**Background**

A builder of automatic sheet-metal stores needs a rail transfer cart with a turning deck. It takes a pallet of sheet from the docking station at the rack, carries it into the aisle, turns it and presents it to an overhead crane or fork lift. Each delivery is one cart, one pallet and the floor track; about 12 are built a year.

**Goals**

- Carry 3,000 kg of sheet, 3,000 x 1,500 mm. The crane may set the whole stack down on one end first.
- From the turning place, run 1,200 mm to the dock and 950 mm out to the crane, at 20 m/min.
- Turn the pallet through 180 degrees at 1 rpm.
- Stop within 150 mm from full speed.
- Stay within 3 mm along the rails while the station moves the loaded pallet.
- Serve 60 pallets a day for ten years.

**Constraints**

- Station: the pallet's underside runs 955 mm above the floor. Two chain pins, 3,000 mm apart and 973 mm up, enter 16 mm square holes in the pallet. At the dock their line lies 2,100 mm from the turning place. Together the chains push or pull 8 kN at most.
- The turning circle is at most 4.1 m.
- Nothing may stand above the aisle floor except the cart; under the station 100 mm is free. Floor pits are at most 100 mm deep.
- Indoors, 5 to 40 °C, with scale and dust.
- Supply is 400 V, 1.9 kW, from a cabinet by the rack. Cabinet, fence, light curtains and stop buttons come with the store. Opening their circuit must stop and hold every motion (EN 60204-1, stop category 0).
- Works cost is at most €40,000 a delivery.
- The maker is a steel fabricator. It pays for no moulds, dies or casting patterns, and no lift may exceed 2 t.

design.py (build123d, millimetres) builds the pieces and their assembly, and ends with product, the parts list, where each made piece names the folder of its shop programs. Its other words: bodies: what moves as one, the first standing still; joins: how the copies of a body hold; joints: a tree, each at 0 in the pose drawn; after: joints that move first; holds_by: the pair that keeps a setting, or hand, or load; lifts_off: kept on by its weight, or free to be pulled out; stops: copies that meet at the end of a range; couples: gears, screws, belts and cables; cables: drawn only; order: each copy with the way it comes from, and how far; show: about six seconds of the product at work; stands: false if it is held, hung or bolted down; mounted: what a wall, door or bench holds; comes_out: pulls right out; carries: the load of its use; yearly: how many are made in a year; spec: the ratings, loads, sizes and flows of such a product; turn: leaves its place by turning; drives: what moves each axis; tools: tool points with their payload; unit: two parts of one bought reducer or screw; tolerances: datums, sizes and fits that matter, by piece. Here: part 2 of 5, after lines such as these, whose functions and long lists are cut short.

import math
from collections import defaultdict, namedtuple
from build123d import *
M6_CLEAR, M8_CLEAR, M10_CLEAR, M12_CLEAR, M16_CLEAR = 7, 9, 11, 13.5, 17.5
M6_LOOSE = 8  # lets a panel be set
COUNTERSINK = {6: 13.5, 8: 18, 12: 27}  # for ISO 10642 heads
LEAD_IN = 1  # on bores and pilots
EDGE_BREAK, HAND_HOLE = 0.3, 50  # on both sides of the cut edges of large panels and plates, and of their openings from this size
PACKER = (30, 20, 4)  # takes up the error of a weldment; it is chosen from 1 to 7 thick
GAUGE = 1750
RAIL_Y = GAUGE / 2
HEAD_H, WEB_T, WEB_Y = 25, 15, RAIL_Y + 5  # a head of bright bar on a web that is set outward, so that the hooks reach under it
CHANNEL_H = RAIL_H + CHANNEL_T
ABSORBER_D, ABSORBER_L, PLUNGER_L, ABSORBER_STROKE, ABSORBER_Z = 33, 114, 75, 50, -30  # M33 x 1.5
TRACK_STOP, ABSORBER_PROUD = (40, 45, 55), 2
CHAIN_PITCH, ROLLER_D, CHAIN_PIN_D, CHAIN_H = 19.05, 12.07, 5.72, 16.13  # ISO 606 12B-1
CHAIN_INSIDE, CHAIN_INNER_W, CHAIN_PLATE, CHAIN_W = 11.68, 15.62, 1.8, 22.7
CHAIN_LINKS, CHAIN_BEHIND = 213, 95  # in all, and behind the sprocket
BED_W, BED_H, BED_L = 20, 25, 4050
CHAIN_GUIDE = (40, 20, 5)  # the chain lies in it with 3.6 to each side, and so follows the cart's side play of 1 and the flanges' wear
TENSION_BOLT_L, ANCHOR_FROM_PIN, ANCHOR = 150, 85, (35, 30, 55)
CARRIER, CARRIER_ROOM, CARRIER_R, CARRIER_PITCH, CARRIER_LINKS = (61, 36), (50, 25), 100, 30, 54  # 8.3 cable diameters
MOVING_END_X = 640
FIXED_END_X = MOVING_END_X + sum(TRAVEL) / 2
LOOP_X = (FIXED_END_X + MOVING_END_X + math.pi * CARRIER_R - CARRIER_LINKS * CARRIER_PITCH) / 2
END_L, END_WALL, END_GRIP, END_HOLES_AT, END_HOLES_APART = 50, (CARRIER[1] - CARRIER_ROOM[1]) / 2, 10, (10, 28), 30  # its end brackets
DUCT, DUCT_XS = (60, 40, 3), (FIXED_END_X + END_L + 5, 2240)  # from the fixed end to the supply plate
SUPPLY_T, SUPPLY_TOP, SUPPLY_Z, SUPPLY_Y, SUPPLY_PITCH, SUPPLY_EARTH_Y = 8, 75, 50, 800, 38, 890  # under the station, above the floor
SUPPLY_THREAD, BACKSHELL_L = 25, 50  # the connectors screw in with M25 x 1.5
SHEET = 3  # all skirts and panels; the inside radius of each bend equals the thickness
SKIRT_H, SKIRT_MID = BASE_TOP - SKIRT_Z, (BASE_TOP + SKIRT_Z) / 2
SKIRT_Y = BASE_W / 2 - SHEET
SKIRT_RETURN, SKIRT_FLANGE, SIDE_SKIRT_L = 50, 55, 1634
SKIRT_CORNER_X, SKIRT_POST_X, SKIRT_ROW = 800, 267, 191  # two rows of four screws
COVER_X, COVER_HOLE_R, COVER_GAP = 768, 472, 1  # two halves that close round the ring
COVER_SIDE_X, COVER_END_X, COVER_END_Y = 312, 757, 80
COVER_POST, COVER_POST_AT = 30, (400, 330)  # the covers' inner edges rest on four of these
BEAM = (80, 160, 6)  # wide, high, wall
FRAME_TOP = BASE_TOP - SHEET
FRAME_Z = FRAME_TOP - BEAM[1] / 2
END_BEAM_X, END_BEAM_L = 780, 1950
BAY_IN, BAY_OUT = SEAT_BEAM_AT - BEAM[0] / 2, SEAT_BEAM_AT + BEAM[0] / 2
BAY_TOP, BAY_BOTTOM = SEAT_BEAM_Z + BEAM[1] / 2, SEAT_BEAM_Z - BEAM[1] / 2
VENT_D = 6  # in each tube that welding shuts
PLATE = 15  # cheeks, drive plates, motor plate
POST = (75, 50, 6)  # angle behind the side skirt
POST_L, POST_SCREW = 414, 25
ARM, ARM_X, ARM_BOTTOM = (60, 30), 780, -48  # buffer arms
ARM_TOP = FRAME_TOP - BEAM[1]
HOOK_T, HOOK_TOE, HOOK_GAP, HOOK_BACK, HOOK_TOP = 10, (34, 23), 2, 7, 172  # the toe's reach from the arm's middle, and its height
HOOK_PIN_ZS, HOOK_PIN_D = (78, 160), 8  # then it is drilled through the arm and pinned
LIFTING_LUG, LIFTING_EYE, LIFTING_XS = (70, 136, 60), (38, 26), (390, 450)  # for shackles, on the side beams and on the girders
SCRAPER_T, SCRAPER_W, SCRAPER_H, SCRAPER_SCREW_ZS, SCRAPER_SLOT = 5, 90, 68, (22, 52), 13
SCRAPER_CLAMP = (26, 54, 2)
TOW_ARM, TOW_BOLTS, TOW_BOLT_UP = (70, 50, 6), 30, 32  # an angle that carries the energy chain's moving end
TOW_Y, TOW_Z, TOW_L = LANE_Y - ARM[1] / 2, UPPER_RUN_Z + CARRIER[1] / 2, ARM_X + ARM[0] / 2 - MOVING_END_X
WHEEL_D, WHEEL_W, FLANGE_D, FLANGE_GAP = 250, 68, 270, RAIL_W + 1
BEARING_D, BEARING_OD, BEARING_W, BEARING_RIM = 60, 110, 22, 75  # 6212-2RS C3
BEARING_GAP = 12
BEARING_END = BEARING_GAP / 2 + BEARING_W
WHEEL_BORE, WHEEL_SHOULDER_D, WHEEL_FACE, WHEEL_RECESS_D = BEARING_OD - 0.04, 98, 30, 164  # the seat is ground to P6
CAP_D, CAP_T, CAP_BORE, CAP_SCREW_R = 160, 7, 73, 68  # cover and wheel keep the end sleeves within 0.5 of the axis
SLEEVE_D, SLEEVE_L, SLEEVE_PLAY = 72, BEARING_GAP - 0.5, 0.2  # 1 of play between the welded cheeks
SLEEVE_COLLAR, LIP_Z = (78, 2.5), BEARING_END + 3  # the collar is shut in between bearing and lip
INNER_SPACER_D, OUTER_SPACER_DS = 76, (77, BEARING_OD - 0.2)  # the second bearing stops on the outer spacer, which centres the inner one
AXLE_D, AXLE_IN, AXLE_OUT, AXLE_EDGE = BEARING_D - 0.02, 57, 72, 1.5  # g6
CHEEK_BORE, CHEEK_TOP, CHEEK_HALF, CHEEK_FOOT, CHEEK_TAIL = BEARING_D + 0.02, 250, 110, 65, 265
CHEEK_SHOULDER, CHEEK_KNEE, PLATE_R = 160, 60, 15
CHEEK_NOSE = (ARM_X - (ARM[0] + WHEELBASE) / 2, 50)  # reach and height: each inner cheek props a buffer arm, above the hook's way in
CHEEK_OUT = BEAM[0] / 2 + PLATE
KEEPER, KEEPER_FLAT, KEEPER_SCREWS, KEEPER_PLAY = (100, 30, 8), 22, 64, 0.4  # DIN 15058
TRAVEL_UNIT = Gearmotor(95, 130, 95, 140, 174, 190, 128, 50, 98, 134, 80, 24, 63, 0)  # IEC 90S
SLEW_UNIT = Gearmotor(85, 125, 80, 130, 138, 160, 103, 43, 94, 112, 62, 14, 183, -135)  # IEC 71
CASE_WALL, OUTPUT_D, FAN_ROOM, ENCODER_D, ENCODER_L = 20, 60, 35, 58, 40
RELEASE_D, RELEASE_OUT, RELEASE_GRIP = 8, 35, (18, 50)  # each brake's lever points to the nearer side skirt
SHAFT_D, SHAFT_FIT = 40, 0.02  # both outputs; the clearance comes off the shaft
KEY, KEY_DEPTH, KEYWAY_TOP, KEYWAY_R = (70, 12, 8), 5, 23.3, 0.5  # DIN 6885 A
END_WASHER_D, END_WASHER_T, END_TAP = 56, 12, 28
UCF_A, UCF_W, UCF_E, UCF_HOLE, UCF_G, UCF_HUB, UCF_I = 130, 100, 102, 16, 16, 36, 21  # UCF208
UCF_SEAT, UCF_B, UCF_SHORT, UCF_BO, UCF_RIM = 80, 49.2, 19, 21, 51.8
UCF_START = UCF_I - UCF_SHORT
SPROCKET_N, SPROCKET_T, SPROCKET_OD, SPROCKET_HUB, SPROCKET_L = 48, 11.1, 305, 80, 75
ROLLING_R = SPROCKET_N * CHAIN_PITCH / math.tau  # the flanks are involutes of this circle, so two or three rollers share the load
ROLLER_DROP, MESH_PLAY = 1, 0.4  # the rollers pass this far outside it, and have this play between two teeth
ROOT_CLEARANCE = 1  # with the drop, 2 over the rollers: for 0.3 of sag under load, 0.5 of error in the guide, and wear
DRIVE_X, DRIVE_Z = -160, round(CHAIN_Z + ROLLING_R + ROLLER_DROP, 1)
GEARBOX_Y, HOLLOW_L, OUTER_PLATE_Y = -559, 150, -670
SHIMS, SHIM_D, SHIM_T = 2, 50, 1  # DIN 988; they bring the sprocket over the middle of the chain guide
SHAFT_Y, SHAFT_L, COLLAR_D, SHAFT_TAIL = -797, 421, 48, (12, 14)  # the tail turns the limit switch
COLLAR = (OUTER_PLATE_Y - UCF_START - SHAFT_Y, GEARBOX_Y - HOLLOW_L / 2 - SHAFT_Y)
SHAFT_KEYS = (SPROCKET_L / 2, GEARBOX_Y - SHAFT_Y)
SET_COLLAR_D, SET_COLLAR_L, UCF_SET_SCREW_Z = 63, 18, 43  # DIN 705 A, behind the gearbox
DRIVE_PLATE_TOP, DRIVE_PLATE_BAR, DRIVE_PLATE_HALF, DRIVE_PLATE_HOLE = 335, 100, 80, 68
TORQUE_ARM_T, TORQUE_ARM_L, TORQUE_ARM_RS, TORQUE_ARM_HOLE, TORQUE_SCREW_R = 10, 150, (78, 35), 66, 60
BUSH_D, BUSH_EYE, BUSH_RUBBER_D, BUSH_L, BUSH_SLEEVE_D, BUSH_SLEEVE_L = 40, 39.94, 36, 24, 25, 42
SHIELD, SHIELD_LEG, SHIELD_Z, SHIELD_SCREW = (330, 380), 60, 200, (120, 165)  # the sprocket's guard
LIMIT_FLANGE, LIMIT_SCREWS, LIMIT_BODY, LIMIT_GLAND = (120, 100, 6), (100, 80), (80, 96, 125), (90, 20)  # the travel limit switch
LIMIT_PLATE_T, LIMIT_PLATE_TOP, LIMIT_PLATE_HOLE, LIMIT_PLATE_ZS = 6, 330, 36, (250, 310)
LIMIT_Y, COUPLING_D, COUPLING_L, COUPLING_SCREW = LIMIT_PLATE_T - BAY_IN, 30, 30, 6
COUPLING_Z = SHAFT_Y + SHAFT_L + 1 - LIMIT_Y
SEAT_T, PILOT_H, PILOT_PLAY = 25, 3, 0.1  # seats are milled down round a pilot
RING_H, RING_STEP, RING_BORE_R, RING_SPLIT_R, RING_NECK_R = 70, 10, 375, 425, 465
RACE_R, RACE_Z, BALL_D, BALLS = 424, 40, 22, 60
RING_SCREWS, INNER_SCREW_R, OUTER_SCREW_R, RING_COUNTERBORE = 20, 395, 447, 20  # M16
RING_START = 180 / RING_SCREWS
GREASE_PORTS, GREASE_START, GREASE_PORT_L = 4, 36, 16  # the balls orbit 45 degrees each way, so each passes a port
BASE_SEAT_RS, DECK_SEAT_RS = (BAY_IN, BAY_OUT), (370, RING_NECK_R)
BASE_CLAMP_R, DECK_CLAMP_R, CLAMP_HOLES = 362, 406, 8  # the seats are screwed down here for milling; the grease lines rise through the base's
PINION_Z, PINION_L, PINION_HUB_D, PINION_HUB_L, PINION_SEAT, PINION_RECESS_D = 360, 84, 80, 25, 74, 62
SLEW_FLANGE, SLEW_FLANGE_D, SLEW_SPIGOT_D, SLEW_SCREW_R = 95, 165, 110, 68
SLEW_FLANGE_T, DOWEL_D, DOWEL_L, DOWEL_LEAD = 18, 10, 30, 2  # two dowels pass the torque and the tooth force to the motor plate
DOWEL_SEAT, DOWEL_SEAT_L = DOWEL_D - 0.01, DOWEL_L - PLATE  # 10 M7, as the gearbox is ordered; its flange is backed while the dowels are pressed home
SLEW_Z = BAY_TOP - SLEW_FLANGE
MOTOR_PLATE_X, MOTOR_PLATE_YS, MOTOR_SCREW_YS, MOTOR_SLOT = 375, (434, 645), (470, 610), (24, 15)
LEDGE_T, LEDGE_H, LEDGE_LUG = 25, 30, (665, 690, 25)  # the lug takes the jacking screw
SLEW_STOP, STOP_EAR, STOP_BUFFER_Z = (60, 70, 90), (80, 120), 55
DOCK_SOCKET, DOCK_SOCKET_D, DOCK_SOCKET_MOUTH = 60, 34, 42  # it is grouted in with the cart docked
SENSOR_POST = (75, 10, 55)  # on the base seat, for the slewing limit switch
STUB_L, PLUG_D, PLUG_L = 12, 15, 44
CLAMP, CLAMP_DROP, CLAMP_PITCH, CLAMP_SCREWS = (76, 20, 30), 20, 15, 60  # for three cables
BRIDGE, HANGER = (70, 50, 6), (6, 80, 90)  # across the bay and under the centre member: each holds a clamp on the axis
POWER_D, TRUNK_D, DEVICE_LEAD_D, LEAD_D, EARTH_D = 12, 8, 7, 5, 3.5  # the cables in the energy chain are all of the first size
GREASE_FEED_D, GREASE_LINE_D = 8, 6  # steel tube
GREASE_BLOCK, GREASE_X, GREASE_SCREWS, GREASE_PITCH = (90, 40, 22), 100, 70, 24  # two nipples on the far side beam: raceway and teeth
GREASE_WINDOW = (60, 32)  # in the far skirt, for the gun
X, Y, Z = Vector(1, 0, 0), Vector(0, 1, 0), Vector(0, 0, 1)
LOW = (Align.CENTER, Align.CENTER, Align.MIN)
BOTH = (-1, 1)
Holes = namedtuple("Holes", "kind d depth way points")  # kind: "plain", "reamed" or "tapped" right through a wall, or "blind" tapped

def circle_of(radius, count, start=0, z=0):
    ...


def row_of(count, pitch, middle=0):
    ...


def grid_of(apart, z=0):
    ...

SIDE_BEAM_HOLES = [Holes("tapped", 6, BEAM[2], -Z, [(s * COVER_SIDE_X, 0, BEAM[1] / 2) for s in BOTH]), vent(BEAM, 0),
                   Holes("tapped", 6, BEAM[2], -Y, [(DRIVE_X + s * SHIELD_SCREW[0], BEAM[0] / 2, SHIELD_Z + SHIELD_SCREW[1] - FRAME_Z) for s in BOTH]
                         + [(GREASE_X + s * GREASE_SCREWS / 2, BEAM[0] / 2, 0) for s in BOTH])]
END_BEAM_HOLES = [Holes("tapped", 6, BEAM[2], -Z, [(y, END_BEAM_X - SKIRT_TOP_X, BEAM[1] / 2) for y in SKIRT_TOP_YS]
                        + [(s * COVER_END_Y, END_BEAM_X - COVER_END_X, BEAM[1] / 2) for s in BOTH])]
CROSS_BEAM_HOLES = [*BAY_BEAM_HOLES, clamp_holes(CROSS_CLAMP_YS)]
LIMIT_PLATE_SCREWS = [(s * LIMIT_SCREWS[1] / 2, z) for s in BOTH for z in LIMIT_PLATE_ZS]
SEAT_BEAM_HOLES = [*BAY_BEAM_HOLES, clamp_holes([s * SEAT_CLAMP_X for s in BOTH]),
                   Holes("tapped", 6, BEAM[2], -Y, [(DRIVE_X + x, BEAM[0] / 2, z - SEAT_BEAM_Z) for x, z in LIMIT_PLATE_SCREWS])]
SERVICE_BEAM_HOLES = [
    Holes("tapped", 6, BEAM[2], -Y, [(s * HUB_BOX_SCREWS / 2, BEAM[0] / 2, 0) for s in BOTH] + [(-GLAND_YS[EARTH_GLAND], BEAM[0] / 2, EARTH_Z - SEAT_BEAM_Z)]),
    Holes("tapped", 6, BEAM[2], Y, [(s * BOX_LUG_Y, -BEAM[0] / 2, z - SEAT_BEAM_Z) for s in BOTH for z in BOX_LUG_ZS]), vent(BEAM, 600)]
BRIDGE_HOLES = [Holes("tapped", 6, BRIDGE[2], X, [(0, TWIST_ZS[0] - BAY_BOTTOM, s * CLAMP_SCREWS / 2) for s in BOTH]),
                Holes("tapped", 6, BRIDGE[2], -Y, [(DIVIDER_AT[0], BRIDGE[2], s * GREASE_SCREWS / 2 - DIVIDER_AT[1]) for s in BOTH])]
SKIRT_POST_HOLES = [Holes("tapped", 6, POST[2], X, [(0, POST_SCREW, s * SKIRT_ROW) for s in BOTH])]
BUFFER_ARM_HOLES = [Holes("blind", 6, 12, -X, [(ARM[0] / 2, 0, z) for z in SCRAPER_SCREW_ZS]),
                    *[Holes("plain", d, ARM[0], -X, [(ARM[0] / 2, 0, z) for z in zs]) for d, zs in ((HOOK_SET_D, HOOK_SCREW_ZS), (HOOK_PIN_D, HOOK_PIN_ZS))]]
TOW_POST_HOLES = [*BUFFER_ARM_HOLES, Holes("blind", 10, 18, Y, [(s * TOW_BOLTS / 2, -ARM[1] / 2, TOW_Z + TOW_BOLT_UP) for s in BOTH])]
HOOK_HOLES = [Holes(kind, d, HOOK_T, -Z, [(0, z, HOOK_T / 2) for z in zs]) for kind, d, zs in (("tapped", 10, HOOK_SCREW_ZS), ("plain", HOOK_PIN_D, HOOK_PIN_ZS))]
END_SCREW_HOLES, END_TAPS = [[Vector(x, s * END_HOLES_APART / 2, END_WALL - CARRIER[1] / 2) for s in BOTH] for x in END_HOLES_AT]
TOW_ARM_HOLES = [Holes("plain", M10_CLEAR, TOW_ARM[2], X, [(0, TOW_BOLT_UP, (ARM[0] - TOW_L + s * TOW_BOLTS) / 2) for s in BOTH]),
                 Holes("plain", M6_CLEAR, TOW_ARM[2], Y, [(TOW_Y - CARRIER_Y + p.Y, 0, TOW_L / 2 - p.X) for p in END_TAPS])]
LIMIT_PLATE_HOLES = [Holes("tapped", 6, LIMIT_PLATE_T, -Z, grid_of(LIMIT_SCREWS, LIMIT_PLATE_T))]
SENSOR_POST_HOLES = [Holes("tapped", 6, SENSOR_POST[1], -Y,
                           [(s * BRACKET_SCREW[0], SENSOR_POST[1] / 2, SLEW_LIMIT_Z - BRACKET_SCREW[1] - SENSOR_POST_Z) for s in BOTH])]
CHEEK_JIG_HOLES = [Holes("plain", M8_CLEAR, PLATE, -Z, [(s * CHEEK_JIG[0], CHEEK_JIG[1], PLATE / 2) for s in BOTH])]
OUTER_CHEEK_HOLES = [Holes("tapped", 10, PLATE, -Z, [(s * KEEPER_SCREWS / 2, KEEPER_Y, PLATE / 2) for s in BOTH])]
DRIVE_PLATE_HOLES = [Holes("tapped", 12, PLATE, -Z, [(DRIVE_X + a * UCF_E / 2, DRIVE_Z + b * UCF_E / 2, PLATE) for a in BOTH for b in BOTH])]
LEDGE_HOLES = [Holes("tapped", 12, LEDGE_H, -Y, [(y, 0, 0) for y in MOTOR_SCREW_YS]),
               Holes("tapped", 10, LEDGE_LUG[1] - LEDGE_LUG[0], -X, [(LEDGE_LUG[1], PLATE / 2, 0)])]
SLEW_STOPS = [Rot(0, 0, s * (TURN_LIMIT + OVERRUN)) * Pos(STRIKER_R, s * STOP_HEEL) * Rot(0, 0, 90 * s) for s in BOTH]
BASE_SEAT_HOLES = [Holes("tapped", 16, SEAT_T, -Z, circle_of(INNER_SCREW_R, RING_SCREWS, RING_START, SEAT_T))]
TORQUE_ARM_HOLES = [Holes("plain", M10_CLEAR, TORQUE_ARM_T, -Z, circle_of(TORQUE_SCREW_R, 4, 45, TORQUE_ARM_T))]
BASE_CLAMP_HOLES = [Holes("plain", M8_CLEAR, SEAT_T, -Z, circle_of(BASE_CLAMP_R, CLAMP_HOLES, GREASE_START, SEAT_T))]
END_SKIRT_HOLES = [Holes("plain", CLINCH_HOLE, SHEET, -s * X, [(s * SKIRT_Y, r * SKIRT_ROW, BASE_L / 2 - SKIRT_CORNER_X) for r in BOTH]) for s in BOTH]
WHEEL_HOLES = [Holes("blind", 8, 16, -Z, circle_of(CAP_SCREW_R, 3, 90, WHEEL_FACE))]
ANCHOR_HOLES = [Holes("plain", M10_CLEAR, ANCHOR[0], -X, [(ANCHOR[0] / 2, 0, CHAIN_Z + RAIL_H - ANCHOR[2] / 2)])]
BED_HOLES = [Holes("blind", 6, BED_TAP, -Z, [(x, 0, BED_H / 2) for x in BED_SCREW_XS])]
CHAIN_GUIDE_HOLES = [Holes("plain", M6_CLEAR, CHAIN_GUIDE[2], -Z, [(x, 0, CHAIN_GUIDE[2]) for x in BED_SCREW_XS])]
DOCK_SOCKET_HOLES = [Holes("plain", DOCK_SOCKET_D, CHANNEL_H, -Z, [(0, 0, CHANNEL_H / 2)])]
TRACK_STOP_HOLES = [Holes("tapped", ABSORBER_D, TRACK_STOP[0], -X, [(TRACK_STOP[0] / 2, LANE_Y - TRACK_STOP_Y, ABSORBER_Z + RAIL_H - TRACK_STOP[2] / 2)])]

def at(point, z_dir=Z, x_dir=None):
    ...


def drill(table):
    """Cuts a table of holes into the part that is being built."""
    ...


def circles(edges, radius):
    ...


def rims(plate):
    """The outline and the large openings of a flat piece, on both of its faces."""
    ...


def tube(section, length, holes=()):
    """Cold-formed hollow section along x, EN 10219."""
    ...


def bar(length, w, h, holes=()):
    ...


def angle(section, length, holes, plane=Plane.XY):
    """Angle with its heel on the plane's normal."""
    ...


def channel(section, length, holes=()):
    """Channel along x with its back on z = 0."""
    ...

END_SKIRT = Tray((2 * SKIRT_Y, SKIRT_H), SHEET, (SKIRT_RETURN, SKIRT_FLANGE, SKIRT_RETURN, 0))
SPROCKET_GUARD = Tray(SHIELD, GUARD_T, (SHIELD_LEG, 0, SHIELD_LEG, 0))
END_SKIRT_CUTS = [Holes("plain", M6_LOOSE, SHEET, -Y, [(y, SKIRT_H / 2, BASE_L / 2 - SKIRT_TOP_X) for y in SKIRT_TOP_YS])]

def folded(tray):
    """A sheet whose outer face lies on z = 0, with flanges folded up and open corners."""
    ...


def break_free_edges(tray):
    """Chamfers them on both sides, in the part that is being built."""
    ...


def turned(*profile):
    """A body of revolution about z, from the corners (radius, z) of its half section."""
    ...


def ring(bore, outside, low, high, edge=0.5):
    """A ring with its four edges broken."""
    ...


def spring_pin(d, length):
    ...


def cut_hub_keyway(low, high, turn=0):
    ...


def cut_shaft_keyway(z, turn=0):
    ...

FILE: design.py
def make_chain_bed():
    return bar(BED_L, BED_W, BED_H, BED_HOLES)


def make_chain_guide():
    with BuildPart() as guide:
        add(channel(CHAIN_GUIDE, BED_L))
        with Locations(*CHAIN_GUIDE_HOLES[0].points):
            CounterSinkHole(M6_CLEAR / 2, COUNTERSINK[6] / 2, CHAIN_GUIDE[2], counter_sink_angle=90)
    return guide.part


def make_packer():
    with BuildPart() as packer:
        with BuildSketch():
            RectangleRounded(*PACKER[:2], 3)
            Circle(M6_CLEAR / 2, mode=Mode.SUBTRACT)
        extrude(amount=PACKER[2])
    return packer.part


def make_cable_duct():
    return tube(DUCT, DUCT_XS[1] - DUCT_XS[0])


def make_duct_bush():
    """Its collar covers the duct's sawn edge; the duct lies toward -z."""
    (w, h, wall), lining = DUCT, 1.5
    with BuildPart() as bush:
        with BuildSketch():
            RectangleRounded(w, h, 2 * wall)
        extrude(amount=2)
        with BuildSketch():
            RectangleRounded(w - 2 * wall, h - 2 * wall, wall)
        extrude(amount=-12)
        with BuildSketch():
            RectangleRounded(w - 2 * (wall + lining), h - 2 * (wall + lining), lining)
        extrude(amount=12, both=True, mode=Mode.SUBTRACT)
    return bush.part


def make_dock_socket():
    with BuildPart() as socket:
        Box(DOCK_SOCKET, DOCK_SOCKET, CHANNEL_H)
        with Locations(*DOCK_SOCKET_HOLES[0].points):
            CounterSinkHole(DOCK_SOCKET_D / 2, DOCK_SOCKET_MOUTH / 2, counter_sink_angle=90)
    return socket.part


def make_track_stop():
    return bar(*TRACK_STOP, TRACK_STOP_HOLES)


def make_shock_absorber():
    """Its plunger points along +z."""
    radius = ABSORBER_D / 2
    with BuildPart() as body:
        add(turned((0, -ABSORBER_L), (radius - 1, -ABSORBER_L), (radius, 1 - ABSORBER_L), (radius, -1), (radius - 1, 0), (5.05, 0),
                   (5.05, -ABSORBER_STROKE - 10), (0, -ABSORBER_STROKE - 10)))
        with Locations((0, 0, -ABSORBER_L)):
            with GridLocations(ABSORBER_D + 8, 1, 2, 1):
                Box(10, ABSORBER_D, 10, align=LOW, mode=Mode.SUBTRACT)  # spanner flats
    return body.part


def make_shock_absorber_plunger():
    return turned((0, -10), (5, -10), (5, ABSORBER_STROKE), (12.5, ABSORBER_STROKE), (12.5, PLUNGER_L - 1), (11.5, PLUNGER_L), (0, PLUNGER_L))


def make_chain_anchor():
    return bar(*ANCHOR, ANCHOR_HOLES)


def chain_of(link, first):
    return Part(Compound([link.solid().moved(Pos((k + 0.5) * CHAIN_PITCH, 0)) for k in range(first, CHAIN_LINKS, 2)]).wrapped)


def make_chain_inner_links():
    with BuildPart() as link:
        with BuildSketch(Plane.XZ):
            SlotCenterToCenter(CHAIN_PITCH, CHAIN_H)
        extrude(amount=CHAIN_INNER_W / 2, both=True)
        Box(3 * CHAIN_PITCH, CHAIN_INSIDE, 2 * CHAIN_H, mode=Mode.SUBTRACT)
        with GridLocations(CHAIN_PITCH, 1, 2, 1):
            Cylinder(ROLLER_D / 2, CHAIN_INSIDE, rotation=(90, 0, 0))
            Cylinder(CHAIN_PIN_D / 2 + 0.04, CHAIN_W, rotation=(90, 0, 0), mode=Mode.SUBTRACT)
    return chain_of(link.part, 1)


def make_chain_outer_links():
    with BuildPart() as link:
        with BuildSketch(Plane.XZ):
            SlotCenterToCenter(CHAIN_PITCH, CHAIN_H)
        extrude(amount=CHAIN_INNER_W / 2 + 0.05 + CHAIN_PLATE, both=True)
        Box(3 * CHAIN_PITCH, CHAIN_INNER_W + 0.1, 2 * CHAIN_H, mode=Mode.SUBTRACT)
        with GridLocations(CHAIN_PITCH, 1, 2, 1):
            Cylinder(CHAIN_PIN_D / 2, CHAIN_W, rotation=(90, 0, 0))
    return chain_of(link.part, 0)


def make_tension_bolt():
    with BuildPart() as bolt:
        with BuildSketch(Plane.XZ):
            with Locations((10, 0)):
                SlotCenterToCenter(20, CHAIN_H - 1)
            Circle(CHAIN_PIN_D / 2 + 0.04, mode=Mode.SUBTRACT)
        extrude(amount=CHAIN_INNER_W / 2, both=True)
        with Locations(at((20, 0, 0), X)):
            Cylinder(5, TENSION_BOLT_L - 20, align=LOW)
    return bolt.part


def carrier_run(end):
    """Half of the energy chain's links, from one end into the loop, whose centre is the origin."""
    links, straight = CARRIER_LINKS // 2, end - LOOP_X
    with BuildLine() as pitch_line:
        Line((straight, -CARRIER_R), (0, -CARRIER_R))
        CenterArc((0, 0), CARRIER_R, -90, -math.degrees((links * CARRIER_PITCH - straight) / CARRIER_R))
    path = pitch_line.wire()
    with BuildPart() as run:
        with BuildSketch(Plane((straight, -CARRIER_R), Z, X)):
            Rectangle(*CARRIER)
            Rectangle(*CARRIER_ROOM, mode=Mode.SUBTRACT)
        sweep(path=path)
        with Locations(*[at(path @ (k / links) + s * CARRIER[0] / 2 * Z, Z, path % (k / links)) for k in range(1, links) for s in BOTH]):
            Box(1.5, CARRIER[1] + 2, 2, mode=Mode.SUBTRACT)
    return run.part


def make_energy_chain_lower_run():
    return carrier_run(FIXED_END_X)


def make_energy_chain_upper_run():
    return carrier_run(MOVING_END_X)


def make_energy_chain_end():
    """The chain begins at x = 0; the bracket's back is down, and its far end grips the three cables."""
    with BuildPart() as bracket:
        Box(END_L, *CARRIER, align=(Align.MIN, Align.CENTER, Align.CENTER))
        with Locations((0, 0, -CARRIER_ROOM[1] / 2)):
            Box(END_L - END_GRIP, CARRIER_ROOM[0], CARRIER[1], align=(Align.MIN, Align.CENTER, Align.MIN), mode=Mode.SUBTRACT)
        drill([Holes("plain", POWER_D + 0.2, END_GRIP, -X, [(END_L, y, 0) for y in row_of(3, CLAMP_PITCH)]), Holes("plain", 6, END_WALL, -Z, END_TAPS)])
        with Locations(*END_SCREW_HOLES):
            CounterSinkHole(M6_CLEAR / 2, COUNTERSINK[6] / 2, END_WALL, counter_sink_angle=90)
    return bracket.part


def panel_connector(coupling_d, *pin_circles):
    """The cabinet's plug comes from +z; the cable is clamped in the shell behind the plate."""
    face, mouth, bore = 6, coupling_d / 2 - 2, POWER_D / 2 + 0.2
    with BuildPart() as connector:
        add(turned((0, -SUPPLY_T), (bore, -SUPPLY_T), (bore, -BACKSHELL_L), (11, -BACKSHELL_L), (11, -SUPPLY_T), (SUPPLY_THREAD / 2, -SUPPLY_T),
                   (SUPPLY_THREAD / 2, face), (coupling_d / 2, face), (coupling_d / 2, 22), (mouth, 22), (mouth, face), (0, face)))
        with BuildSketch():
            RegularPolygon(15, 6, major_radius=False, rotation=30)
        extrude(amount=face)
        with BuildSketch(Plane.XY.offset(face)):
            for radius, pins, pin_d in pin_circles:
                with PolarLocations(radius, pins):
                    Circle(pin_d / 2)
            with Locations((0, mouth)):  # key
                Rectangle(2, 2.4)
        extrude(amount=12)
    return connector.part


def make_power_connector():
    return panel_connector(23, (5.5, 6, 2))


def make_slew_connector():
    return panel_connector(17, (3.5, 6, 1))  # a size smaller than the travel motor's, so that neither takes the other's plug


def make_signal_connector():
    return panel_connector(27, (4.5, 10, 1), (8.5, 16, 1))


# ================================================================ base frame
def make_side_beam():
    return tube(BEAM, 2 * END_BEAM_X - BEAM[0], SIDE_BEAM_HOLES)


def make_end_beam():
    return tube(BEAM, END_BEAM_L, END_BEAM_HOLES)


def make_cross_beam():
    return tube(BEAM, GAUGE - 2 * CHEEK_OUT, CROSS_BEAM_HOLES)


def make_service_beam():
    return tube(BEAM, GAUGE - 2 * CHEEK_OUT, SERVICE_BEAM_HOLES)


def make_seat_beam():
    return tube(BEAM, 2 * BAY_IN, SEAT_BEAM_HOLES)


def cheek(tail, knee, holes=(), nose=None):
    """A wheel bracket about its axle; x points to the cart's end, y up."""
    with BuildPart() as part:
        with BuildSketch() as outline:
            Polygon((-tail, CHEEK_TOP), (-tail, knee), (-CHEEK_FOOT, -CHEEK_FOOT), (CHEEK_FOOT, -CHEEK_FOOT), (CHEEK_HALF, CHEEK_SHOULDER),
                    (CHEEK_HALF, CHEEK_TOP), align=None)
            if nose:
                with Locations((0, CHEEK_SHOULDER)):
                    Rectangle(*nose, align=(Align.MIN, Align.MAX))
            fillet([corner for corner in outline.vertices() if corner.X < CHEEK_HALF + 1], PLATE_R)
            Circle(CHEEK_BORE / 2, mode=Mode.SUBTRACT)
        extrude(amount=PLATE / 2, both=True)
        chamfer(circles(part.edges(), CHEEK_BORE / 2), LEAD_IN)
        drill([*CHEEK_JIG_HOLES, *holes])
    return part.part


def make_inner_cheek():
    return cheek(CHEEK_TAIL, CHEEK_KNEE, nose=CHEEK_NOSE)


def make_outer_cheek():
    return cheek(CHEEK_HALF, CHEEK_SHOULDER, OUTER_CHEEK_HOLES)


def make_drive_plate():
    top, low, bottom = DRIVE_PLATE_TOP, DRIVE_PLATE_TOP - DRIVE_PLATE_BAR, DRIVE_Z - DRIVE_PLATE_HALF
    left, right = DRIVE_X - DRIVE_PLATE_HALF, DRIVE_X + DRIVE_PLATE_HALF
    with BuildPart() as plate:
        with BuildSketch() as outline:
            Polygon((-BAY_IN, top), (-BAY_IN, low), (left, low - 40), (left, bottom), (right, bottom), (right + 40, low), (BAY_IN, low), (BAY_IN, top),
                    align=None)
            fillet([v for v in outline.vertices() if abs(v.X) < BAY_IN - 1], PLATE_R)
            with Locations((DRIVE_X, DRIVE_Z)):
                Circle(DRIVE_PLATE_HOLE / 2, mode=Mode.SUBTRACT)
                with Locations((0, TORQUE_ARM_L)):
                    Circle(M16_CLEAR / 2, mode=Mode.SUBTRACT)
        extrude(amount=PLATE)
        chamfer(rims(plate), EDGE_BREAK)
        drill(DRIVE_PLATE_HOLES)
    return plate.part


def make_motor_ledge():
    start, (lug, end, high) = MOTOR_PLATE_YS[0], LEDGE_LUG
    with BuildPart() as ledge:
        with BuildSketch() as outline:
            Polygon((start, 0), (start, -LEDGE_H), (end, -LEDGE_H), (end, high), (lug, high), (lug, 0), align=None)
            fillet(outline.vertices(), 2)
        extrude(amount=LEDGE_T / 2, both=True)
        drill(LEDGE_HOLES)
    return ledge.part


def make_base_seat():
    with BuildPart() as seat:
        with BuildSketch():
            Circle(BASE_SEAT_RS[1])
            Circle(BASE_SEAT_RS[0], mode=Mode.SUBTRACT)
            for stop, s in zip(SLEW_STOPS, BOTH):  # an ear under each slewing stop
                with Locations(stop * Pos(SLEW_STOP[0] / 2, -s * 15)):
                    RectangleRounded(*STOP_EAR, 10)
        extrude(amount=SEAT_T)
        chamfer(rims(seat), EDGE_BREAK)
        with BuildSketch(Plane.XY.offset(SEAT_T)):
            Circle(BASE_SEAT_RS[1] + 1)
            Circle(RING_BORE_R - PILOT_PLAY, mode=Mode.SUBTRACT)
        extrude(amount=-PILOT_H, mode=Mode.SUBTRACT)
        chamfer(circles(seat.edges(), RING_BORE_R - PILOT_PLAY).group_by(Axis.Z)[-1], LEAD_IN / 2)
        drill(BASE_SEAT_HOLES + BASE_CLAMP_HOLES)
    return seat.part


def make_skirt_post():
    return angle(POST, POST_L, SKIRT_POST_HOLES)


def buffer_arm(holes):
    with BuildPart() as arm:
        with Locations((0, 0, ARM_BOTTOM)):
            Box(*ARM, ARM_TOP - ARM_BOTTOM, align=LOW)
        drill(holes)
    return arm.part


def make_buffer_arm():
    return buffer_arm(BUFFER_ARM_HOLES)


def make_tow_post():
    return buffer_arm(TOW_POST_HOLES)


def make_rail_hook():
    """x = 0 is the buffer arm's middle; the toe reaches under the rail's head."""
    side, toe = ARM[1] / 2, -HEAD_H - HOOK_GAP
    with BuildPart() as hook:
        with BuildSketch() as outline:
            Polygon((-side, HOOK_TOP), (-side, 40), (-HOOK_BACK, 20), (-HOOK_BACK, toe - HOOK_TOE[1]), (HOOK_TOE[0], toe - HOOK_TOE[1]), (HOOK_TOE[0], toe),
                    (side, toe), (side, HOOK_TOP), align=None)
            tip = outline.vertices().group_by(Axis.X)[-1]
            fillet([corner for corner in outline.vertices() if corner not in tip], 4)
            fillet(outline.vertices().group_by(Axis.X)[-1], 1)
        extrude(amount=HOOK_T / 2, both=True)
        drill(HOOK_HOLES)
    return hook.part


def make_hook_pin():
    return spring_pin(HOOK_PIN_D, ARM[0] + HOOK_T)


def make_lifting_lug():
    reach, root, nose = LIFTING_LUG
    with BuildPart() as lug:
        with BuildSketch() as outline:
            Polygon((0, root / 2), (0, -root / 2), (reach, -nose / 2), (reach, nose / 2), align=None)
            fillet(outline.vertices().group_by(Axis.X)[-1], PLATE_R)
            with Locations((LIFTING_EYE[0], 0)):
                Circle(LIFTING_EYE[1] / 2, mode=Mode.SUBTRACT)
        extrude(amount=PLATE / 2, both=True)
    return lug.part


def make_sensor_post():
    return bar(*SENSOR_POST, SENSOR_POST_HOLES)


def make_cable_bridge():
    return angle(BRIDGE, 2 * BAY_IN, BRIDGE_HOLES)


def make_cover_post():
    return bar(COVER_POST, COVER_POST, FRAME_TOP - BAY_TOP)


def make_tow_arm():
    return angle(TOW_ARM, TOW_L, TOW_ARM_HOLES)


def make_scraper():
    """Rides 1 over the rail head; x = 0 is the buffer arm's middle."""
    with BuildPart() as scraper:
        with BuildSketch():
            with Locations((SCRAPER_W / 2 - ARM[1] / 2, 1 + SCRAPER_H / 2)):
                RectangleRounded(SCRAPER_W, SCRAPER_H, 3)
            with Locations(*[(0, z) for z in SCRAPER_SCREW_ZS]):
                SlotOverall(SCRAPER_SLOT, M6_CLEAR, rotation=90, mode=Mode.SUBTRACT)  # set down as it wears
        extrude(amount=SCRAPER_T / 2, both=True)
    return scraper.part


def make_scraper_clamp():
    with BuildPart() as clamp:
        with BuildSketch():
            with Locations((0, sum(SCRAPER_SCREW_ZS) / 2)):
                RectangleRounded(SCRAPER_CLAMP[0], SCRAPER_CLAMP[1], 3)
            with Locations(*[(0, z) for z in SCRAPER_SCREW_ZS]):
                Circle(M6_CLEAR / 2, mode=Mode.SUBTRACT)
        extrude(amount=SCRAPER_CLAMP[2] / 2, both=True)
    return clamp.part


# ================================================================ base skin
def make_side_skirt():
    with BuildPart() as skirt:
        with BuildSketch():
            RectangleRounded(SIDE_SKIRT_L, SKIRT_H, 2)
            for x in (SKIRT_POST_X, SKIRT_CORNER_X):
                with GridLocations(2 * x, 2 * SKIRT_ROW, 2, 2):
                    Circle(M6_LOOSE / 2, mode=Mode.SUBTRACT)
        extrude(amount=SHEET)
        chamfer(rims(skirt), EDGE_BREAK)
    return skirt.part


def make_far_skirt():
    """y points down."""
    with BuildPart() as skirt:
        add(make_side_skirt())
        with BuildSketch():
            with Locations((GREASE_X, SKIRT_MID - FRAME_Z)):
                SlotOverall(*GREASE_WINDOW)
        extrude(amount=SHEET, mode=Mode.SUBTRACT)
        chamfer(skirt.edges(Select.LAST).filter_by(Plane.XY), EDGE_BREAK)
    return skirt.part


def make_end_skirt():
    with BuildPart() as skirt:
        add(folded(END_SKIRT))
        break_free_edges(END_SKIRT)
        drill(END_SKIRT_CUTS + END_SKIRT_HOLES)
    return skirt.part

COVER_SCREWS = [(s * x, y) for s in BOTH for x, y in ((COVER_SIDE_X, RAIL_Y), (COVER_END_X, COVER_END_Y))]


def make_top_cover():
    with BuildPart() as cover:
        with BuildSketch() as outline:
            with Locations((0, COVER_GAP)):
                Rectangle(2 * COVER_X, SKIRT_Y - 2 * COVER_GAP, align=(Align.CENTER, Align.MIN))
            Circle(COVER_HOLE_R, mode=Mode.SUBTRACT)
            fillet(outline.vertices(), 2)
            with Locations(*COVER_SCREWS):
                Circle(M6_LOOSE / 2, mode=Mode.SUBTRACT)
        extrude(amount=SHEET)
        chamfer(rims(cover), EDGE_BREAK)
    return cover.part


# ================================================================ wheels; z points out of the cart
WHEEL_BORE_PROFILE = [(WHEEL_RECESS_D / 2, WHEEL_W / 2), (WHEEL_RECESS_D / 2, WHEEL_FACE), (WHEEL_BORE / 2 + 1, WHEEL_FACE), (WHEEL_BORE / 2, WHEEL_FACE - 1),
                      (WHEEL_BORE / 2, -BEARING_END), (WHEEL_SHOULDER_D / 2, -BEARING_END), (WHEEL_SHOULDER_D / 2, -LIP_Z), (CAP_BORE / 2, -LIP_Z),
                      (CAP_BORE / 2, -WHEEL_W / 2)]
WHEEL_EDGE = 2


def wheel(*half_rim):
    with BuildPart() as part:
        add(turned(*WHEEL_BORE_PROFILE, *[(r, -z) for r, z in half_rim], *half_rim[::-1]))
        drill(WHEEL_HOLES)
    return part.part


def make_flanged_wheel():
    rim, side, gap = FLANGE_D / 2, WHEEL_W / 2, FLANGE_GAP / 2
    return wheel((rim - WHEEL_EDGE, side), (rim, side - WHEEL_EDGE), (rim, gap + WHEEL_EDGE), (rim - WHEEL_EDGE, gap), (WHEEL_D / 2, gap))


def make_plain_wheel():
    return wheel((WHEEL_D / 2 - WHEEL_EDGE, WHEEL_W / 2), (WHEEL_D / 2, WHEEL_W / 2 - WHEEL_EDGE))


CAP_SPIGOT_D, CAP_SPIGOT_Z, CAP_TOP = BEARING_OD - 0.2, BEARING_END + 0.2, WHEEL_FACE + CAP_T


def make_wheel_cover():
    with BuildPart() as cover:
        add(turned((CAP_BORE / 2, CAP_TOP), (CAP_BORE / 2, LIP_Z), (WHEEL_SHOULDER_D / 2, LIP_Z), (WHEEL_SHOULDER_D / 2, CAP_SPIGOT_Z),
                   (CAP_SPIGOT_D / 2 - 0.5, CAP_SPIGOT_Z), (CAP_SPIGOT_D / 2, CAP_SPIGOT_Z + 0.5), (CAP_SPIGOT_D / 2, WHEEL_FACE),
                   (CAP_D / 2, WHEEL_FACE), (CAP_D / 2, CAP_TOP - 0.5), (CAP_D / 2 - 0.5, CAP_TOP)))
        with Locations(*circle_of(CAP_SCREW_R, 3, 90, CAP_TOP)):
            CounterSinkHole(M8_CLEAR / 2, COUNTERSINK[8] / 2, counter_sink_angle=90)
    return cover.part


SLEEVE_PROFILE = [(SLEEVE_D / 2 - 0.5, SLEEVE_L), (SLEEVE_D / 2, SLEEVE_L - 0.5), (SLEEVE_D / 2, SLEEVE_COLLAR[1]), (SLEEVE_COLLAR[0] / 2, SLEEVE_COLLAR[1]),
                  (SLEEVE_COLLAR[0] / 2, 0)]


def make_wheel_sleeve():
    """Its collar lies on z = 0, against the bearing's inner ring."""
    bore = (BEARING_D + SLEEVE_PLAY) / 2
    return turned(*SLEEVE_PROFILE, (bore + 0.5, 0), (bore, 0.5), (bore, SLEEVE_L - 0.5), (bore + 0.5, SLEEVE_L))


def make_inner_spacer():
    return ring(BEARING_D + SLEEVE_PLAY, INNER_SPACER_D, -BEARING_GAP / 2, BEARING_GAP / 2)


def make_outer_spacer():
    return ring(*OUTER_SPACER_DS, -BEARING_GAP / 2, BEARING_GAP / 2)


def make_axle():
    with BuildPart() as axle:
        with Locations((0, 0, -AXLE_IN)):
            Cylinder(AXLE_D / 2, AXLE_IN + AXLE_OUT, align=LOW)
        chamfer(axle.edges().filter_by(GeomType.CIRCLE), AXLE_EDGE)
        with Locations((0, KEEPER_FLAT, CHEEK_OUT + KEEPER[2] / 2)):  # the keeper's slot
            Box(AXLE_D, AXLE_D, KEEPER[2] + KEEPER_PLAY, align=(Align.CENTER, Align.MIN, Align.CENTER), mode=Mode.SUBTRACT)
    return axle.part


def make_keeper():
    with BuildPart() as keeper:
        with BuildSketch():
            RectangleRounded(KEEPER[0], KEEPER[1], 4)
            with GridLocations(KEEPER_SCREWS, 1, 2, 1):
                Circle(M10_CLEAR / 2, mode=Mode.SUBTRACT)
        extrude(amount=KEEPER[2])
    return keeper.part


def make_wheel_bearing_inner_ring():
    return ring(BEARING_D, BEARING_RIM, -BEARING_W / 2, BEARING_W / 2, 1)


def make_wheel_bearing_outer_ring():
    with BuildPart() as outer:
        add(ring(BEARING_RIM + 0.1, BEARING_OD, -BEARING_W / 2, BEARING_W / 2, 1))
        with Locations((0, 0, -BEARING_W / 2), (0, 0, BEARING_W / 2)):
            Cylinder(WHEEL_SHOULDER_D / 2 - 1, 2, mode=Mode.SUBTRACT)  # the seals lie a little deep
    return outer.part


# ================================================================ gearmotors: the output turns about z, the motor lies along +x
def along_x(d, start, end, mode=Mode.ADD):
    with Locations(at((start, 0, 0), X)):
        Cylinder(d / 2, end - start, align=LOW, mode=mode)


def motor_marks(unit):
    """Where the motor, its brake and its fan cowl end."""
    motor = unit.nose + unit.body
    return motor, motor + unit.brake_l, motor + unit.brake_l + FAN_ROOM


def terminal_gland(unit):
    return Vector(unit.nose + 55 + unit.box, unit.top - 22, 0)


def encoder_socket(unit):
    return Vector(motor_marks(unit)[2] + ENCODER_L / 2, 0, -ENCODER_D / 2)


def release_lever(unit):
    """Its z points out along the brake's lever."""
    return Rot(unit.release, 0, 0) * Pos(unit.nose + unit.body + unit.brake_l / 2, 0)


def gear_case(unit):
    with BuildPart() as case:
        with BuildSketch() as outline:
            with Locations((-unit.back, 0)):
                Rectangle(unit.back + unit.nose - 12, 2 * unit.half, align=(Align.MIN, Align.CENTER))
            fillet(outline.vertices().group_by(Axis.X)[0], unit.half / 2)
        extrude(amount=unit.width / 2, both=True)
        chamfer(case.faces().filter_by(Axis.Z).edges(), 6)
        along_x(0.92 * unit.frame, unit.nose - 12, unit.nose)  # motor flange
        Cylinder(unit.half - 12, unit.width - 2 * CASE_WALL, mode=Mode.SUBTRACT)  # the oil room
        Cylinder(OUTPUT_D / 2 + 0.05, 2 * unit.width, mode=Mode.SUBTRACT)
        along_x(unit.shaft_d + 0.1, 0, unit.nose, Mode.SUBTRACT)
    return case.part


def output_wheel(unit, low, high):
    room, wheel_r, face = unit.width / 2 - CASE_WALL - 0.1, unit.half - 16, -unit.shaft_d / 2 - 1
    return turned((0, low), (OUTPUT_D / 2, low), (OUTPUT_D / 2, -room), (wheel_r - 20, -room), (wheel_r, -room + 14), (wheel_r, face), (wheel_r - 24, face),
                  (OUTPUT_D / 2, face - 10),
                  (OUTPUT_D / 2, room - 8), (OUTPUT_D / 2 + 6, room - 8), (OUTPUT_D / 2 + 6, room), (OUTPUT_D / 2, room), (OUTPUT_D / 2, high), (0, high))


def motor_stator(unit):
    end, gland = motor_marks(unit)[0], terminal_gland(unit)
    with BuildPart() as stator:
        with BuildSketch(Plane.YZ.offset(unit.nose + 25)):
            Circle(0.44 * unit.frame)
            with PolarLocations(0.45 * unit.frame, 24):
                Rectangle(0.1 * unit.frame, 3)  # cooling fins
        extrude(amount=unit.body - 45)
        along_x(0.92 * unit.frame, unit.nose, unit.nose + 25)  # end shields
        along_x(unit.frame, end - 20, end)
        with Locations((gland.X - 20 - unit.box / 2, unit.top, 0)):  # terminal box and its lid
            Box(unit.box, unit.top - 0.35 * unit.frame, unit.box, align=(Align.CENTER, Align.MAX, Align.CENTER))
            Box(unit.box + 4, 8, unit.box + 4, align=(Align.CENTER, Align.MAX, Align.CENTER))
        with Locations(at(gland, -X)):
            Cylinder(11, 20, align=LOW)
            Cylinder(POWER_D / 2 + 0.2, 20, align=LOW, mode=Mode.SUBTRACT)
        along_x(unit.rotor_d + 0.8, unit.nose + 30, end - 30, Mode.SUBTRACT)
        along_x(unit.shaft_d + 0.1, unit.nose, end, Mode.SUBTRACT)
    return stator.part


def motor_rotor(unit):
    motor, brake, cowl = motor_marks(unit)
    with BuildPart() as rotor:
        along_x(unit.shaft_d, unit.half - 40, cowl + ENCODER_L / 2)
        along_x(unit.rotor_d, unit.nose + 30.1, motor - 30.1)  # cage
        along_x(0.7 * unit.brake_d, motor + 0.2, motor + 8)  # brake disc
        with BuildSketch(Plane.YZ.offset(brake + 6)):  # fan
            Circle(unit.shaft_d)
            with PolarLocations(0.22 * unit.frame, 7):
                Rectangle(0.4 * unit.frame, 3)
        extrude(amount=20)
    return rotor.part


def motor_brake(unit):
    motor, brake, _ = motor_marks(unit)
    with BuildPart() as part:
        along_x(unit.brake_d, motor, brake)
        with Locations(release_lever(unit)):
            Cylinder(RELEASE_D / 2, unit.frame / 2 + RELEASE_OUT, align=LOW)
            with Locations((0, 0, unit.frame / 2 + RELEASE_OUT)):
                Cylinder(RELEASE_GRIP[0] / 2, RELEASE_GRIP[1], align=LOW)
        along_x(0.7 * unit.brake_d + 2, motor, motor + 8.2, Mode.SUBTRACT)
        along_x(unit.shaft_d + 2, motor, brake, Mode.SUBTRACT)
    return part.part


def fan_cowl(unit):
    motor, _, end = motor_marks(unit)
    with BuildPart() as cowl:
        along_x(unit.frame + 4, motor - 15, end)
        chamfer(cowl.faces().sort_by(Axis.X)[-1].edges(), 2)
        along_x(unit.frame, motor - 15, end - 3, Mode.SUBTRACT)
        with Locations(release_lever(unit) * Pos(2 * RELEASE_D, 0)):  # the lever swings in this slot
            Box(unit.brake_l + 2 * RELEASE_D, RELEASE_D + 2, unit.frame, align=(Align.MAX, Align.CENTER, Align.MIN), mode=Mode.SUBTRACT)
        with BuildSketch(Plane.YZ.offset(end)):  # air inlets
            with PolarLocations(0.33 * unit.frame, 16):
                SlotOverall(0.2 * unit.frame, 8)
            Circle(unit.shaft_d / 2 + 1)
        extrude(amount=-3, mode=Mode.SUBTRACT)
    return cowl.part


def motor_encoder(unit):
    start = motor_marks(unit)[2]
    with BuildPart() as encoder:
        along_x(ENCODER_D, start, start + ENCODER_L)
        with Locations(at(encoder_socket(unit) + 2 * Z, -Z)):  # M12 socket
            Cylinder(6, STUB_L + 2, align=LOW)
        along_x(unit.shaft_d + 0.1, start, start + ENCODER_L / 2 + 1, Mode.SUBTRACT)
    return encoder.part


TRAVEL_CASE_TAPS = circle_of(TORQUE_SCREW_R, 4, 45, TRAVEL_UNIT.width / 2)
SLEW_CASE_TAPS = circle_of(SLEW_SCREW_R, 4, 45, SLEW_FLANGE)
SLEW_DOWELS = circle_of(SLEW_SCREW_R, 2, 0, SLEW_FLANGE)
SLEW_SHAFT_END = PINION_Z + PINION_SEAT - 1 - SLEW_Z
SLEW_KEY_Z = PINION_Z + PINION_SEAT / 2 - 0.5 - SLEW_Z


def make_travel_gearbox_case():
    with BuildPart() as case:
        add(gear_case(TRAVEL_UNIT))
        drill([Holes("plain", 10, 17, -Z, TRAVEL_CASE_TAPS)])
    return case.part


def make_travel_gearbox_output():
    with BuildPart() as output:
        add(output_wheel(TRAVEL_UNIT, -HOLLOW_L / 2, HOLLOW_L / 2))
        Hole(SHAFT_D / 2)
        cut_hub_keyway(-HOLLOW_L / 2, HOLLOW_L / 2, -90)
    return output.part


def make_slew_gearbox_case():
    with BuildPart() as case:
        add(gear_case(SLEW_UNIT))
        add(turned((OUTPUT_D / 2 + 0.05, SLEW_UNIT.width / 2), (55, SLEW_UNIT.width / 2), (55, SLEW_FLANGE - SLEW_FLANGE_T),
                   (SLEW_FLANGE_D / 2, SLEW_FLANGE - SLEW_FLANGE_T), (SLEW_FLANGE_D / 2, SLEW_FLANGE),
                   (SLEW_SPIGOT_D / 2, SLEW_FLANGE), (SLEW_SPIGOT_D / 2, SLEW_FLANGE + 4), (OUTPUT_D / 2 + 0.05, SLEW_FLANGE + 4)))
        drill([Holes("plain", 10, SLEW_FLANGE_T, -Z, SLEW_CASE_TAPS), Holes("reamed", DOWEL_SEAT, DOWEL_SEAT_L, -Z, SLEW_DOWELS),
               Holes("plain", VENT_D, SLEW_FLANGE_T, -Z, SLEW_DOWELS)])
    return case.part


def make_slew_gearbox_output():
    with BuildPart() as output:
        add(output_wheel(SLEW_UNIT, -SLEW_UNIT.width / 2, PINION_Z - SLEW_Z))
        Cylinder((SHAFT_D - SHAFT_FIT) / 2, SLEW_SHAFT_END, align=LOW)
        chamfer(output.faces().sort_by(Axis.Z)[-1].edges(), 1)
        cut_shaft_keyway(SLEW_KEY_Z)
        drill([Holes("plain", 12, END_TAP, -Z, [(0, 0, SLEW_SHAFT_END)])])
    return output.part


def make_travel_motor_stator():
    return motor_stator(TRAVEL_UNIT)


def make_travel_motor_rotor():
    return motor_rotor(TRAVEL_UNIT)


def make_travel_brake():
    return motor_brake(TRAVEL_UNIT)


def make_travel_fan_cowl():
    return fan_cowl(TRAVEL_UNIT)


def make_travel_encoder():
    return motor_encoder(TRAVEL_UNIT)


def make_slew_motor_stator():
    return motor_stator(SLEW_UNIT)


def make_slew_motor_rotor():
    return motor_rotor(SLEW_UNIT)


def make_slew_brake():
    return motor_brake(SLEW_UNIT)


def make_slew_fan_cowl():
    return fan_cowl(SLEW_UNIT)


def make_slew_encoder():
    return motor_encoder(SLEW_UNIT)


# ================================================================ travel drive
SHAFT_R = (SHAFT_D - SHAFT_FIT) / 2
SHAFT_PROFILE = [(SHAFT_R - 1, 0), (SHAFT_R, 1), (SHAFT_R, COLLAR[0]), (COLLAR_D / 2, COLLAR[0]), (COLLAR_D / 2, COLLAR[1]), (SHAFT_R, COLLAR[1]),
                 (SHAFT_R, SHAFT_L - 1), (SHAFT_R - 1, SHAFT_L)]
TAIL_R, TAIL_END = (SHAFT_TAIL[0] - 2 * SHAFT_FIT) / 2, SHAFT_L + SHAFT_TAIL[1]
TAIL_PROFILE = [(TAIL_R, SHAFT_L), (TAIL_R, TAIL_END - 0.5), (TAIL_R - 0.5, TAIL_END)]
SHAFT_HOLES = [Holes("blind", 12, END_TAP, Z, [(0, 0, 0)])]


def make_drive_shaft():
    with BuildPart() as shaft:
        add(turned((0, 0), *SHAFT_PROFILE, *TAIL_PROFILE, (0, TAIL_END)))
        for z in SHAFT_KEYS:
            cut_shaft_keyway(z)
        drill(SHAFT_HOLES)
    return shaft.part


def make_shim_ring():
    return ring(SHAFT_D + 0.06, SHIM_D, 0, SHIM_T, 0.05)


def make_set_collar():
    with BuildPart() as collar:
        add(ring(SHAFT_D, SET_COLLAR_D, 0, SET_COLLAR_L, 1))
        drill([Holes("plain", 10, SET_COLLAR_D / 2, X, [(0, 0, SET_COLLAR_L / 2)])])
    return collar.part


def make_limit_switch_plate():
    """Hangs on the seat beam; the drive shaft's axis is its origin."""
    with BuildPart() as plate:
        with BuildSketch():
            with Locations((0, -LIMIT_FLANGE[1] / 2)):
                RectangleRounded(LIMIT_FLANGE[0], LIMIT_FLANGE[1] / 2 + LIMIT_PLATE_TOP - DRIVE_Z, 6, align=(Align.CENTER, Align.MIN))
            Circle(LIMIT_PLATE_HOLE / 2, mode=Mode.SUBTRACT)
            with Locations(*[(x, z - DRIVE_Z) for x, z in LIMIT_PLATE_SCREWS]):
                Circle(M6_LOOSE / 2, mode=Mode.SUBTRACT)
        extrude(amount=LIMIT_PLATE_T)
        drill(LIMIT_PLATE_HOLES)
    return plate.part


LIMIT_ENTRY = Vector(LIMIT_BODY[0] / 2 + LIMIT_GLAND[1], 0, LIMIT_GLAND[0])


def make_limit_switch():
    """A gear turns five cams, each with its own contact; the flange lies on z = 0."""
    with BuildPart() as housing:
        with BuildSketch():
            RectangleRounded(*LIMIT_FLANGE[:2], 6)
            with Locations(*grid_of(LIMIT_SCREWS)):
                Circle(M6_LOOSE / 2, mode=Mode.SUBTRACT)
        extrude(amount=LIMIT_FLANGE[2])
        with BuildSketch():
            RectangleRounded(*LIMIT_BODY[:2], 12)
        extrude(amount=LIMIT_BODY[2])
        fillet(housing.faces().sort_by(Axis.Z)[-1].edges(), 5)
        with Locations(at(LIMIT_ENTRY, -X)):  # gland
            Cylinder(11, LIMIT_GLAND[1], align=LOW)
            Cylinder(TRUNK_D / 2 + 0.2, LIMIT_GLAND[1], align=LOW, mode=Mode.SUBTRACT)
        Cylinder(SHAFT_TAIL[0] / 2 + 0.05, 30, align=LOW, mode=Mode.SUBTRACT)
        with Locations((0, 0, 30)):
            Cylinder(COUPLING_D / 2 + 1, 10.2, align=LOW, mode=Mode.SUBTRACT)  # the room of the first gear
    return housing.part


def make_limit_switch_shaft():
    """With its Oldham coupling and its first gear."""
    r, rim, bore_end, end = SHAFT_TAIL[0] / 2, COUPLING_D / 2, COUPLING_Z + SHAFT_TAIL[1], COUPLING_Z + COUPLING_L
    with BuildPart() as shaft:
        add(turned((0, bore_end), (r, bore_end), (r, COUPLING_Z), (rim, COUPLING_Z), (rim, end), (r, end), (r, 30.1), (rim, 30.1), (rim, 40.1), (0, 40.1)))
        drill([Holes("plain", 6, rim, -Y, [(0, 0, COUPLING_Z + COUPLING_SCREW)])])
    return shaft.part


def make_end_washer():
    bore, sink, rim = M12_CLEAR / 2, COUNTERSINK[12] / 2, END_WASHER_D / 2
    return turned((bore, 0.5), (bore + 0.5, 0), (rim - 0.5, 0), (rim, 0.5), (rim, END_WASHER_T - 0.5), (rim - 0.5, END_WASHER_T),
                  (sink, END_WASHER_T), (bore, END_WASHER_T - sink + bore))


def make_key():
    with BuildPart() as key:
        with BuildSketch():
            SlotOverall(KEY[0], KEY[1])
        extrude(amount=KEY[2])
        chamfer(key.faces().filter_by(Axis.Z).edges(), 0.5)
    return key.part


def make_sprocket():
    """Pin-gear teeth for a straight chain; a gap and the keyway point along +x."""
    seat, tip_r, half = (ROLLER_D + MESH_PLAY) / 2, SPROCKET_OD / 2, SPROCKET_T / 2
    flank = [Vector(ROLLING_R, -roll).rotate(Axis.Z, math.degrees((roll + seat) / ROLLING_R)) for roll in (0, 12, 20, 28, 36, 44, 50)]
    foot, other = Vector(ROLLING_R - ROOT_CLEARANCE, flank[0].Y), [Vector(p.X, -p.Y) for p in flank]
    with BuildPart() as sprocket:
        add(turned((SHAFT_D / 2, -half), (tip_r - 2.5, -half), (tip_r, 1.5 - half), (tip_r, half - 1.5), (tip_r - 2.5, half), (SPROCKET_HUB / 2, half),
                   (SPROCKET_HUB / 2, SPROCKET_L - half), (SHAFT_D / 2, SPROCKET_L - half)))
        with BuildSketch(mode=Mode.PRIVATE) as gap:
            with BuildLine():
                Spline(*flank)
                Line(flank[0], foot)
                ThreePointArc(foot, (foot.X - seat, 0), (foot.X, -foot.Y))
                Line((foot.X, -foot.Y), other[0])
                Spline(*other)
                Line(flank[-1], other[-1])
            make_face()
        with BuildSketch():
            with PolarLocations(0, SPROCKET_N):
                add(gap.sketch)
        extrude(amount=half, both=True, mode=Mode.SUBTRACT)
        cut_hub_keyway(-half, SPROCKET_L)
    return sprocket.part


def make_sprocket_guard():
    with BuildPart() as guard:
        add(folded(SPROCKET_GUARD))
        break_free_edges(SPROCKET_GUARD)
        with GridLocations(2 * SHIELD_SCREW[0], 1, 2, 1):
            with Locations((0, SHIELD_SCREW[1])):
                Hole(M6_CLEAR / 2)
    return guard.part


def make_flanged_bearing_housing():
    with BuildPart() as housing:
        with BuildSketch():
            RectangleRounded(UCF_A, UCF_A, (UCF_A - UCF_E) / 2)
        extrude(amount=UCF_G)
        with Locations((0, 0, UCF_G)):
            Cone(UCF_W / 2 - 0.5, 0.46 * UCF_W, UCF_HUB - UCF_G, align=LOW)
        with Locations(at((0, 0, (UCF_G + UCF_HUB) / 2 + 1), X)):  # grease nipple
            Cylinder(3.5, UCF_W / 2 + 8, align=LOW)
        with Locations((0, 0, UCF_I)):
            Sphere(UCF_SEAT / 2 + 0.05, mode=Mode.SUBTRACT)  # the insert swivels in this seat
        Cylinder(0.42 * UCF_A, 1.4 * UCF_START + 8, mode=Mode.SUBTRACT)  # the back is hollow
        with GridLocations(UCF_E, UCF_E, 2, 2):
            Hole(UCF_HOLE / 2)
    return housing.part


def make_flanged_bearing_outer_ring():
    with BuildPart() as outer:
        with Locations((0, 0, UCF_I)):
            Sphere(UCF_SEAT / 2)
            Cylinder(UCF_SEAT, UCF_BO, mode=Mode.INTERSECT)
            Cylinder(UCF_RIM / 2 + 0.05, UCF_BO, mode=Mode.SUBTRACT)
    return outer.part


def make_flanged_bearing_inner_ring():
    with BuildPart() as inner:
        add(ring(SHAFT_D, UCF_RIM, UCF_START, UCF_START + UCF_B))
        drill([Holes("plain", 8, UCF_RIM / 2, X, [(0, 0, UCF_SET_SCREW_Z)])])
    return inner.part


def make_torque_arm():
    big, small = TORQUE_ARM_RS
    lean = math.degrees(math.asin((big - small) / TORQUE_ARM_L))
    root, tip = Vector(big, 0).rotate(Axis.Z, lean), Vector(0, TORQUE_ARM_L) + Vector(small, 0).rotate(Axis.Z, lean)
    with BuildPart() as arm:
        with BuildSketch():
            with BuildLine():
                ThreePointArc((-root.X, root.Y), (0, -big), root)
                Line(root, tip)
                ThreePointArc(tip, (0, TORQUE_ARM_L + small), (-tip.X, tip.Y))
                Line((-tip.X, tip.Y), (-root.X, root.Y))
            make_face()
            Circle(TORQUE_ARM_HOLE / 2, mode=Mode.SUBTRACT)
            with Locations((0, TORQUE_ARM_L)):
                Circle(BUSH_EYE / 2, mode=Mode.SUBTRACT)  # the bush is pressed in
        extrude(amount=TORQUE_ARM_T)
        chamfer(circles(arm.edges(), BUSH_EYE / 2).sort_by(Axis.Z)[-1], LEAD_IN)
        drill(TORQUE_ARM_HOLES)
    return arm.part


def make_torque_bush():
    return ring(BUSH_RUBBER_D, BUSH_D, -BUSH_L / 2, BUSH_L / 2)


def make_torque_bush_rubber():
    return ring(BUSH_SLEEVE_D, BUSH_RUBBER_D, -BUSH_L / 2, BUSH_L / 2)


def make_torque_bush_sleeve():
    return ring(16.3, BUSH_SLEEVE_D, -BUSH_SLEEVE_L / 2, BUSH_SLEEVE_L / 2)


# ================================================================ slewing ring, from its seat on z = 0, and its drive
GREASE_ELBOWS = [Rot(0, 0, GREASE_START + 360 * k / GREASE_PORTS) * Pos(BASE_CLAMP_R, 0, RACE_Z + 6) for k in range(GREASE_PORTS)]  # they take their lines from below


def cut_raceway():
    with Locations((0, 0, RACE_Z)):
        Torus(RACE_R, BALL_D / 2 + 0.1, mode=Mode.SUBTRACT)


def make_slewing_ring_inner():
    with BuildPart() as inner:
        add(ring(2 * RING_BORE_R, 2 * RING_SPLIT_R - 4, 0, RING_H, 1))
        cut_raceway()
        with Locations(*circle_of(INNER_SCREW_R, RING_SCREWS, RING_START, RING_H)):
            CounterBoreHole(M16_CLEAR / 2, 13, RING_COUNTERBORE)
        with Locations(*GREASE_ELBOWS):
            Cylinder(6, GREASE_PORT_L + 6, align=(Align.CENTER, Align.CENTER, Align.MAX))
            with Locations(at((0, 0, -6), X)):
                Cylinder(5, RING_BORE_R - BASE_CLAMP_R + 1, align=LOW)
                Cylinder(2, RACE_R - BASE_CLAMP_R, align=LOW, mode=Mode.SUBTRACT)
            with Locations((0, 0, -3)):
                Cylinder(GREASE_LINE_D / 2 + 0.1, GREASE_PORT_L + 6, align=(Align.CENTER, Align.CENTER, Align.MAX), mode=Mode.SUBTRACT)
    return inner.part


OUTER_RING_TAPS = circle_of(OUTER_SCREW_R, RING_SCREWS, RING_START, RING_STEP + RING_H)
